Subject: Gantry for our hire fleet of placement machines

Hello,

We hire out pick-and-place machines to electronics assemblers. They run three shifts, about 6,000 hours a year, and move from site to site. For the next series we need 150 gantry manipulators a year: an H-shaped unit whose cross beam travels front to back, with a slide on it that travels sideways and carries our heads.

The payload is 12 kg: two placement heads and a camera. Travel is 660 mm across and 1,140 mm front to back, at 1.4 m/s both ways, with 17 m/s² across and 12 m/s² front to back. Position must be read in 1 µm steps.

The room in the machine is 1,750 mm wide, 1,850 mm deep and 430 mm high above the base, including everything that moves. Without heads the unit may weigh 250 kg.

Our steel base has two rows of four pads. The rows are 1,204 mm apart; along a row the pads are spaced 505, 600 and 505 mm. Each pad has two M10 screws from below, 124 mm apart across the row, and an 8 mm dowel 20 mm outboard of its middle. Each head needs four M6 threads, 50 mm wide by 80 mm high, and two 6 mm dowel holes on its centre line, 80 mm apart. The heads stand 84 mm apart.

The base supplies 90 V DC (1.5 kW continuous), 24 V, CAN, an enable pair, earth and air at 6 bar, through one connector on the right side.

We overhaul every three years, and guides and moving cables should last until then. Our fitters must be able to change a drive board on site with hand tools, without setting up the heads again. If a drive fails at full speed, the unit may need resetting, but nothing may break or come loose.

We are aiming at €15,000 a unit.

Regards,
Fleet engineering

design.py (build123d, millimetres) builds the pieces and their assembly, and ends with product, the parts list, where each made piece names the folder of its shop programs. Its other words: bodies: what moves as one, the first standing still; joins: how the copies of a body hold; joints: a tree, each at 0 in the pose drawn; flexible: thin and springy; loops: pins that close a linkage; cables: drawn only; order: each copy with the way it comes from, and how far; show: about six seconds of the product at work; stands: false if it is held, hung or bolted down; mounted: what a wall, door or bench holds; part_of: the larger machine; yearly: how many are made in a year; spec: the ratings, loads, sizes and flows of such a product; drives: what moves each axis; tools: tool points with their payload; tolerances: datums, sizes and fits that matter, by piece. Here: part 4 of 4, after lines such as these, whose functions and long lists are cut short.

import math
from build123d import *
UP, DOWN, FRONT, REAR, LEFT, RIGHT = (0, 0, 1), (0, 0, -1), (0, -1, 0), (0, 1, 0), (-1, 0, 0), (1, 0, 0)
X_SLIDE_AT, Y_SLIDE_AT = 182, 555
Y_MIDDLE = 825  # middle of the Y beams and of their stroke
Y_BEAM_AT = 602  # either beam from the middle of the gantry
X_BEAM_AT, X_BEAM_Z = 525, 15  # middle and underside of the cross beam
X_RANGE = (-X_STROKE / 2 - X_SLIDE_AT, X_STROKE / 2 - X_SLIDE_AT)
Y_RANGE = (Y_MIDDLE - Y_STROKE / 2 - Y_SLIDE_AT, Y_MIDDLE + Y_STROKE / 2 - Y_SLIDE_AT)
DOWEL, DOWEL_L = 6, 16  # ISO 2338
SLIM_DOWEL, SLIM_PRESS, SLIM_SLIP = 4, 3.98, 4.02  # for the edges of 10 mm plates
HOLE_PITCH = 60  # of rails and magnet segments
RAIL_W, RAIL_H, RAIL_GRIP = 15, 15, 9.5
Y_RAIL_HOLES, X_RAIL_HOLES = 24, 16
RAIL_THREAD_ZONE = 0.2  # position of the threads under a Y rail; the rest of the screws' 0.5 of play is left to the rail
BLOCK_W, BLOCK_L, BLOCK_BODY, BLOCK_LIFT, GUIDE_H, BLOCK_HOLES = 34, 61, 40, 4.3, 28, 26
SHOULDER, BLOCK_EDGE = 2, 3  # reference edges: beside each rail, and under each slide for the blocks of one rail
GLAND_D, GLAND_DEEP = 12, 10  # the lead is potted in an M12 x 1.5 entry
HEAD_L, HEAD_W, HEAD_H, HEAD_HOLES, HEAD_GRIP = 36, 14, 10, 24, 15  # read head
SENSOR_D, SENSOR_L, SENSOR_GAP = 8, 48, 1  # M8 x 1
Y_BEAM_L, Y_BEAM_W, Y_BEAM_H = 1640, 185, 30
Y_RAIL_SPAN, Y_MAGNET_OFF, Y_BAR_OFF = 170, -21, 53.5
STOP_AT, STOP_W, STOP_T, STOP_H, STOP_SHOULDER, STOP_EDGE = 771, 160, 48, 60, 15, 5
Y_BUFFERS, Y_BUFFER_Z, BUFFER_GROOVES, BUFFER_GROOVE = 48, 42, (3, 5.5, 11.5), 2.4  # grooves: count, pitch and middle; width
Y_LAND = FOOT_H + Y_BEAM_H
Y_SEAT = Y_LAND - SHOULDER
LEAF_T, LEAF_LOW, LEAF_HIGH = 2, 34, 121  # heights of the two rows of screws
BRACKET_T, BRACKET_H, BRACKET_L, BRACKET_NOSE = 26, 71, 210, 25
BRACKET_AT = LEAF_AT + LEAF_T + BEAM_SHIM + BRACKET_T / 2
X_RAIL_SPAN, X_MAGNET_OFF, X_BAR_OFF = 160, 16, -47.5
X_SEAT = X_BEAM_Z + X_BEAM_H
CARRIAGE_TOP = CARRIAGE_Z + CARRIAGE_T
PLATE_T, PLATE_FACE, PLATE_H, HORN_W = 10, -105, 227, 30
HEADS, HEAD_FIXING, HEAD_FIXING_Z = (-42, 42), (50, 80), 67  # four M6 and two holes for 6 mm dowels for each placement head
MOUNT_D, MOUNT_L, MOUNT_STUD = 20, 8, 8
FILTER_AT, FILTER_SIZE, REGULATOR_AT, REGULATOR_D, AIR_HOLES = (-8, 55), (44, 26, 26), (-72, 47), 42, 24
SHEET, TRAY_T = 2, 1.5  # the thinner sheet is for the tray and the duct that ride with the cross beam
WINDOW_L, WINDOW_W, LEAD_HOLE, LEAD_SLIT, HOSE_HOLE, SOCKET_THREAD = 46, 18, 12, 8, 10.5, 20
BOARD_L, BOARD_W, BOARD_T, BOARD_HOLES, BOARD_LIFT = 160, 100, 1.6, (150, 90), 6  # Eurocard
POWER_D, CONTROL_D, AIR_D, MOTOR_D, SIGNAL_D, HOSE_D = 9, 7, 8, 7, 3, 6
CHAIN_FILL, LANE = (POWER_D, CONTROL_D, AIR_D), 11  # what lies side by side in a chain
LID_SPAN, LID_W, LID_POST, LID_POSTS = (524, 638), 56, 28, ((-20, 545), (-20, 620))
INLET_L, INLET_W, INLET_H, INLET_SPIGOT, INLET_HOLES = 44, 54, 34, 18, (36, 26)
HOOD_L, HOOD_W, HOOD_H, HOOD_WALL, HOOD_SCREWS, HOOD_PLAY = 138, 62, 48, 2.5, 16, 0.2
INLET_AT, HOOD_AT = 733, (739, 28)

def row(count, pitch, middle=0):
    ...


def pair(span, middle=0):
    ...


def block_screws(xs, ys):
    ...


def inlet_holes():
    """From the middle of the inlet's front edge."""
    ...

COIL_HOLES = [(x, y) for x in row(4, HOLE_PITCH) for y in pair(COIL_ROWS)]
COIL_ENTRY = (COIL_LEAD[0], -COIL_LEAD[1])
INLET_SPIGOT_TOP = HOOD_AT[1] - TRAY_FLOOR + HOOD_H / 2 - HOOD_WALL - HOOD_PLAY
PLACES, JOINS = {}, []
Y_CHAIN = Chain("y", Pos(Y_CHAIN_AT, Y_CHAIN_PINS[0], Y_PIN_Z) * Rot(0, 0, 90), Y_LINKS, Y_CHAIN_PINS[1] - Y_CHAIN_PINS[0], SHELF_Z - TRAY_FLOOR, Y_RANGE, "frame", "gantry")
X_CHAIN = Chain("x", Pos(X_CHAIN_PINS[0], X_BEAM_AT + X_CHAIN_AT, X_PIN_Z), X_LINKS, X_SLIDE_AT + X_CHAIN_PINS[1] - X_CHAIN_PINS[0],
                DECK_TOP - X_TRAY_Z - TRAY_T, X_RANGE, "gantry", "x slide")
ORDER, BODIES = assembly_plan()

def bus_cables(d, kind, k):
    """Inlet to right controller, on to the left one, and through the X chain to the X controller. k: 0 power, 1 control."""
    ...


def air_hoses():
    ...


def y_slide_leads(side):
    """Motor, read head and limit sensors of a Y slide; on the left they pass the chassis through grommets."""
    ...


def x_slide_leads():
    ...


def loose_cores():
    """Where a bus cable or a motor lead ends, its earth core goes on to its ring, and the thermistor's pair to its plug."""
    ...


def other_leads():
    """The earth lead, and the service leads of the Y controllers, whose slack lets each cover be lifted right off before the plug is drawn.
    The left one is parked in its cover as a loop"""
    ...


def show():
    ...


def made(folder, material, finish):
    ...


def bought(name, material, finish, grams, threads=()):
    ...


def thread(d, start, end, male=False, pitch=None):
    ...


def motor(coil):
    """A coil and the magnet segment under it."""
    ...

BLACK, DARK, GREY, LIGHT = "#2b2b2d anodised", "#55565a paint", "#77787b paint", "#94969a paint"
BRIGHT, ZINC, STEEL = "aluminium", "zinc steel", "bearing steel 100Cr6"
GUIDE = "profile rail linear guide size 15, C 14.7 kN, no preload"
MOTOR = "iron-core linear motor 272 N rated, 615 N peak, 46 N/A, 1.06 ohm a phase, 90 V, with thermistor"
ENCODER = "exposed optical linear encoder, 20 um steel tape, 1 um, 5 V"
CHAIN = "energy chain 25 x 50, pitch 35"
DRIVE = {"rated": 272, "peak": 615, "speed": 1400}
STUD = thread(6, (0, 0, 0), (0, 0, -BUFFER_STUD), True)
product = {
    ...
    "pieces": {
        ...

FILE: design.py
        "Beam shell": made("beam_shell", "steel DC01", DARK),
        "Beam floor": made("beam_floor", "steel DC01", DARK),
        "Beam rib": made("beam_rib", "steel DC01", DARK),
        "Beam end": made("beam_end", "mild steel S235", DARK),
        "Rail strip": made("rail_strip", "mild steel S235", DARK),
        "Track strip": made("track_strip", "mild steel S235", DARK),
        "Wide strip": made("wide_strip", "mild steel S235", DARK),
        "Carriage": made("carriage", "aluminium 6061-T6", BLACK),
        "Head plate": made("head_plate", "aluminium 6061-T6", DARK),
        "Arm": made("arm", "aluminium 6061-T6", GREY),
        "Cheek": made("cheek", "aluminium 6061-T6", DARK),
        "Deck": made("deck", "aluminium 5052-H32", LIGHT),
        "Vane": made("vane", "aluminium 5052-H32", GREY),
        "Damper disc": made("damper_disc", "free-cutting steel 11SMnPb30", "blackened steel"),
        "Right chassis": made("right_chassis", "aluminium 5052-H32", BLACK),
        "Left chassis": made("left_chassis", "aluminium 5052-H32", BLACK),
        "X chassis": made("x_chassis", "aluminium 5052-H32", BLACK),
        "Drive board": made("drive_board", "FR4", "green"),
        "Entry plate": made("entry_plate", "aluminium 5052-H32", LIGHT),
        "Right cover": made("right_cover", "aluminium 5052-H32", LIGHT),
        "Left cover": made("left_cover", "ABS V0", "#67686c plastic"),
        "Right tray": made("right_tray", "galvanised steel DX51D", ZINC),
        "Left tray": made("left_tray", "galvanised steel DX51D", ZINC),
        "X tray": made("x_tray", "galvanised steel DX51D", ZINC),
        "Cable duct": made("cable_duct", "galvanised steel DX51D", ZINC),
        "Cable guard": made("cable_guard", "galvanised steel DX51D", ZINC),
        "Cable bridge": made("cable_bridge", "aluminium 5052-H32", BLACK),
        "Cable clamp": made("cable_clamp", "aluminium 6061-T6", BRIGHT),
        "Duct lid": made("duct_lid", "galvanised steel DX51D", ZINC),
        "Chain bracket": made("chain_bracket", "aluminium 5052-H32", BRIGHT),
        "Inlet hood": made("inlet_hood", "PA12", "#dcdcdc plastic"),
        "Y rail": bought(GUIDE, STEEL, "steel", 2105),
        "X rail": bought(GUIDE, STEEL, "steel", 1360),
        "Guide block": bought(GUIDE, STEEL, "blackened steel", 180, [thread(4, (x, y, GUIDE_H), (x, y, GUIDE_H - 6)) for x, y in block_screws([0], [0])]),
        "Magnet segment": bought(MOTOR, "mild steel S235", "stainless steel", 1490),
        "Motor coil": bought(MOTOR, "mild steel S235", "#4a4a4c plastic", 3400,
                             [*[thread(5, (x, y, 0), (x, y, -10)) for x, y in COIL_HOLES], thread(GLAND_D, (*COIL_ENTRY, 0), (*COIL_ENTRY, -GLAND_DEEP), pitch=1.5)]),
        "Y scale tape": bought(ENCODER, "stainless steel 420", "chrome", 16),
        "X scale tape": bought(ENCODER, "stainless steel 420", "chrome", 9),
        "Read head": bought(ENCODER, "aluminium 6061-T6", BLACK, 12, [thread(3, (x, 0, 0), (x, 0, -5.5)) for x in pair(HEAD_HOLES)]),
        "Limit sensor": bought("inductive proximity sensor M8 x 1, flush, ferrous only, 1.5 mm, 24 V PNP, normally closed", "stainless steel 304", "stainless steel", 14,
                               [thread(SENSOR_D, (0, 0, 0), (0, 0, SENSOR_L), True, 1)]),
        "Y buffer": bought("ribbed polyurethane buffer 25 x 25, 90 Shore A, with M6 stud", "TPU", "black rubber", 18, [STUD]),
        "X buffer": bought("polyurethane buffer 25 x 12, 90 Shore A, with M6 stud", "TPU", "black rubber", 11, [STUD]),
        "Rubber mount": bought("rubber-metal mount 20 x 8 with two M6 studs", "rubber NR", "black rubber", 14,
                               [thread(6, (0, 0, 0), (0, 0, -MOUNT_STUD), True), thread(6, (0, 0, MOUNT_L), (0, 0, MOUNT_L + MOUNT_STUD), True)]),
        "Chain link": bought(CHAIN, "PA6-GF30", "#444547 plastic", 16),
        "Fixed chain end": bought(CHAIN, "PA6-GF30", "#b4b6b8 plastic", 18),
        "Moving chain end": bought(CHAIN, "PA6-GF30", "#b4b6b8 plastic", 18),
        **{f"Cable tie {d}": {**bought("cable tie 100 x 3.6", "PA6", "black plastic", 0.3), "flexible": True} for d in CHAIN_FILL},
        "Bundle tie": {**bought("cable tie 140 x 3.6", "PA6", "black plastic", 0.5), "flexible": True},
        "Tray bush": bought("flanged spacer bush for M4, 6 x 1.7", "brass C360", "brass", 1),
        "Ring terminal": bought("angled ring terminal M4 with a toothed eye, up to 4 mm2", "copper", "tin", 1),
        "Power plug": bought("Mega-Fit 2 x 3 header with keyed plug, 23 A a contact", "PA6-GF30", "black plastic", 12),
        "Motor plug": bought("Sabre 1 x 3 header with keyed plug, 18 A a contact", "PA6-GF30", "black plastic", 10),
        "Thermistor plug": bought("JST PH 2-pole header with keyed plug", "PA6-GF30", "white plastic", 0.4),
        "Signal plug": bought("Micro-Fit 2 x 4 header with keyed plug, 5 A a contact", "PA6-GF30", "black plastic", 4),
        "Service plug": bought("Micro-Fit 2 x 2 header with keyed plug, 5 A a contact", "PA6-GF30", "black plastic", 2),
        "Limit plug": bought("Micro-Fit 2 x 3 header with keyed plug, 5 A a contact", "PA6-GF30", "black plastic", 3),
        "Encoder plug": bought("JST PH 8-pole header with keyed plug", "PA6-GF30", "white plastic", 1),
        "Gap pad": bought("soft self-adhesive thermal gap pad 76 x 30 x 7", "silicone", "#9db0c4 rubber", 35),
        "Oval grommet": bought("oval cable grommet 46 x 18 for 2 mm sheet", "rubber EPDM", "black rubber", 3),
        "Plate grommet": bought("oval cable grommet 46 x 18 for 3 mm sheet", "rubber EPDM", "black rubber", 3),
        "Cord grommet": bought("cable grommet 6.5 for a 2.5 mm wall", "rubber EPDM", "black rubber", 0.3),
        "Round grommet": bought("slit cable grommet 12 for 2 mm sheet", "rubber EPDM", "black rubber", 1),
        "Hose grommet": bought("hose grommet 10.5 for a 10 mm wall", "rubber EPDM", "black rubber", 1),
        "Cable gland": {"bought": "GLAND M12", "finish": "chrome"},
        "Round socket": bought("circular panel socket, 8 poles, keyed, M20 x 1.5", "PA6-GF30", "black plastic", 22,
                               [thread(SOCKET_THREAD, (0, 0, 0), (0, 0, -14), True, 1.5)]),
        "Inlet": bought("hybrid inlet connector: 90 V 63 A, earth, 24 V, CAN, enable, air 8 mm", "aluminium A380", GREY, 190,
                        [thread(4, (x, y, 0), (x, y, 9)) for x, y in inlet_holes()]
                        + [thread(4, (x, -INLET_SPIGOT / 2, INLET_SPIGOT_TOP), (x, -INLET_SPIGOT / 2, INLET_SPIGOT_TOP - 8)) for x in pair(HOOD_SCREWS, HOOD_AT[0] - INLET_AT)]),
        "Air filter": bought("in-line air filter with 8 mm push-in ports and brass M4 inserts", "PBT-GF30", "#e4e4e4 plastic", 30, [thread(4, (x, 0, 0), (x, 0, 9)) for x in pair(AIR_HOLES)]),
        "Air regulator": bought("miniature pressure regulator, 8 mm in, two 6 mm out, with brass M4 inserts", "PBT-GF30", "#3c3c3e plastic", 85, [thread(4, (x, 0, 0), (x, 0, 9)) for x in pair(AIR_HOLES)]),
        "Dowel": {"bought": f"ISO2338 {DOWEL}x{DOWEL_L}"},
        "Slim dowel": {"bought": f"ISO2338 {SLIM_DOWEL}x{DOWEL_L}"},
        "Washer": {"bought": "ISO7089 M4"},
        "Lock washer": bought("ribbed conical lock washer M4, 7 x 4.3 x 0.5", "spring steel", "blackened steel", 0.1),
        "Hood sleeve": bought("spacer sleeve for M4, 6 x 4.3 x 2.7", "brass C360", "brass", 0.3),
        "Clinch nut": {"bought": "CLINCH M4"},
        "Sensor nut": {"bought": "ISO4035 M8x1"},
        "Socket nut": {"bought": "ISO4035 M20x1.5"},
        "Board standoff": {"bought": f"STANDOFF M3x{SHEET + BOARD_LIFT}"},
        "Lid post": {"bought": f"STANDOFF M4x{LID_POST}"},
        **{name: {"bought": f"ISO4762 {name.split()[-1]}", "finish": ZINC} for name in PLACES if name.startswith("Screw")},
        **{name: {"bought": f"ISO7380 {name.split()[-1]}", "finish": "blackened steel"} for name in PLACES if name.startswith("Button screw")},
    },
    "bodies": BODIES,
    "joins": JOINS,
    # The ranges are the controllers'; the buffers lie beyond them.
    "joints": [{"name": "y", "type": "slide", "on": "frame", "moves": "gantry", "at": [Y_BEAM_AT + Y_RAIL_SPAN / 2, Y_SLIDE_AT, Y_SEAT + RAIL_H], "axis": list(REAR), "range": list(Y_RANGE)},
               {"name": "x", "type": "slide", "on": "gantry", "moves": "x slide", "at": [X_SLIDE_AT, X_BEAM_AT - X_RAIL_SPAN / 2, X_SEAT + RAIL_H], "axis": list(RIGHT), "range": list(X_RANGE)},
               *Y_CHAIN.joints(), *X_CHAIN.joints()],
    "loops": [Y_CHAIN.loop(), X_CHAIN.loop()],
    # A coil works on its whole track
    "drives": [{"joint": "y", "by": motor(1), **DRIVE},
               {"joint": "y", "by": motor(2), **DRIVE},
               {"joint": "x", "by": motor(3), **DRIVE}],
    "tools": [{"on": "Head plate-1", "at": [X_SLIDE_AT, X_BEAM_AT + PLATE_FACE, CARRIAGE_TOP + HEAD_FIXING_Z], "payload_kg": 12}],
    # The machine's base holds the guards, the fused supplies, the stop button and the safety relay; all reaches the gantry at the inlet.
    # Rails:   90 V DC bus, 16.4 A rated and 48 A peak with the windings' losses, behind a 20 A time-lag fuse in the base: inlet -> Y chain -> right board
    #          -> duct -> left board -> X chain -> X board, in the 9 mm cable (3 x 2.5 mm2), three contacts a pole. Each bridge has its own 10 A fuse.
    #          A chopper in the base takes the braking energy, and holds the bus under 100 V.
    #          24 V, 3 A, for logic, sensors and heads, with CAN and the enable pair: the same way, in the 7 mm cable; on to the heads at the deck's socket.
    #          Each board isolates it from the bus; the two returns meet only at the base's earth bar. The service leads carry its CAN only. The base and the last head end the pair with 120 ohms.
    #          12 V 0.3 A (gate drivers), and from it 5 V 0.1 A (read head), 3.3 V 0.1 A and an isolated 5 V (CAN), are made on each board from either rail,
    #          so the encoders stay on after a stop.
    #          Earth: the bus cable's third core runs from screw to screw on the two Y chassis and the cheek, and passes no board or plug; slides and covers
    #          touch by masked faces. A 4 mm2 lead joins the inlet to the earth block on the right beam; both beams are also earthed by their feet.
    #          Both cables in the chains are of the TPE class that is rated for continuous flexing at 5 d; the tighter loop has 5.6 d.
    # Motors:  each coil, 5.9 A rated and 13.4 A peak, hangs on its board's six-MOSFET bridge by its 7 mm lead: U, V and W at the plug "motor",
    #          the thermistor at a plug of its own, earth at a screw.
    # Sensors: each read head by a 3 mm lead to the line receiver at "encoder"; two limit sensors by 3 mm leads to the optocouplers at "limits".
    # Stop:    at the stop button the motors brake, in 0.12 s from full speed. After 0.3 s the safety relay cuts the bus and opens the enable pair,
    #          whose optocoupler shuts all three gate drivers of each board. The axes are level: no brakes. No fans.
    # Limits:  from the edge of a flag's tongue on, whatever it is commanded, a board holds the speed toward that end under a ramp that ends with the stroke.
    #          Peak force stops Y in 76 mm of the 82, with the X slide at one side, and X in 37 of the 58.
    #          The buffers, 7 and 4 mm further on, are for a drive that has failed.
    # Air:     6 bar in the 8 mm hose through both chains to the filter and regulator on the deck, and a 6 mm hose for each head.
    "cables": [*bus_cables(POWER_D, "bus", 0), *bus_cables(CONTROL_D, "control", 1), *air_hoses(), *y_slide_leads(1), *y_slide_leads(-1), *x_slide_leads(),
               *loose_cores(), *other_leads()],
    # The threads for both rails are drilled and tapped in one holding, with the beam screwed flat to the table.
    "tolerances": {"Y beam": {"general": "ISO 2768-mK",
                              "features": [{"at": [x, y, Y_BEAM_H - 2 * SHOULDER], "position": RAIL_THREAD_ZONE} for x in pair(Y_RAIL_SPAN) for y in row(Y_RAIL_HOLES, HOLE_PITCH)]}},
    "order": ORDER,
    "show": show(),
    "spec": {"grams": 200000,
             "size": [1555, 1650, 381], "volts": 90, "watts": 1500,
             "loads": [{"on": "Stop block-1", "newtons": 9000, "way": list(FRONT), "at": [Y_BEAM_AT, Y_MIDDLE - STOP_AT + STOP_T / 2, Y_LAND + Y_BUFFER_Z]},  # crashes at full speed
                       {"on": "Beam bracket-1", "newtons": 12000, "way": list(RIGHT), "at": [BRACKET_AT - BRACKET_T / 2, X_BEAM_AT, LEAF_HIGH]}]},
}
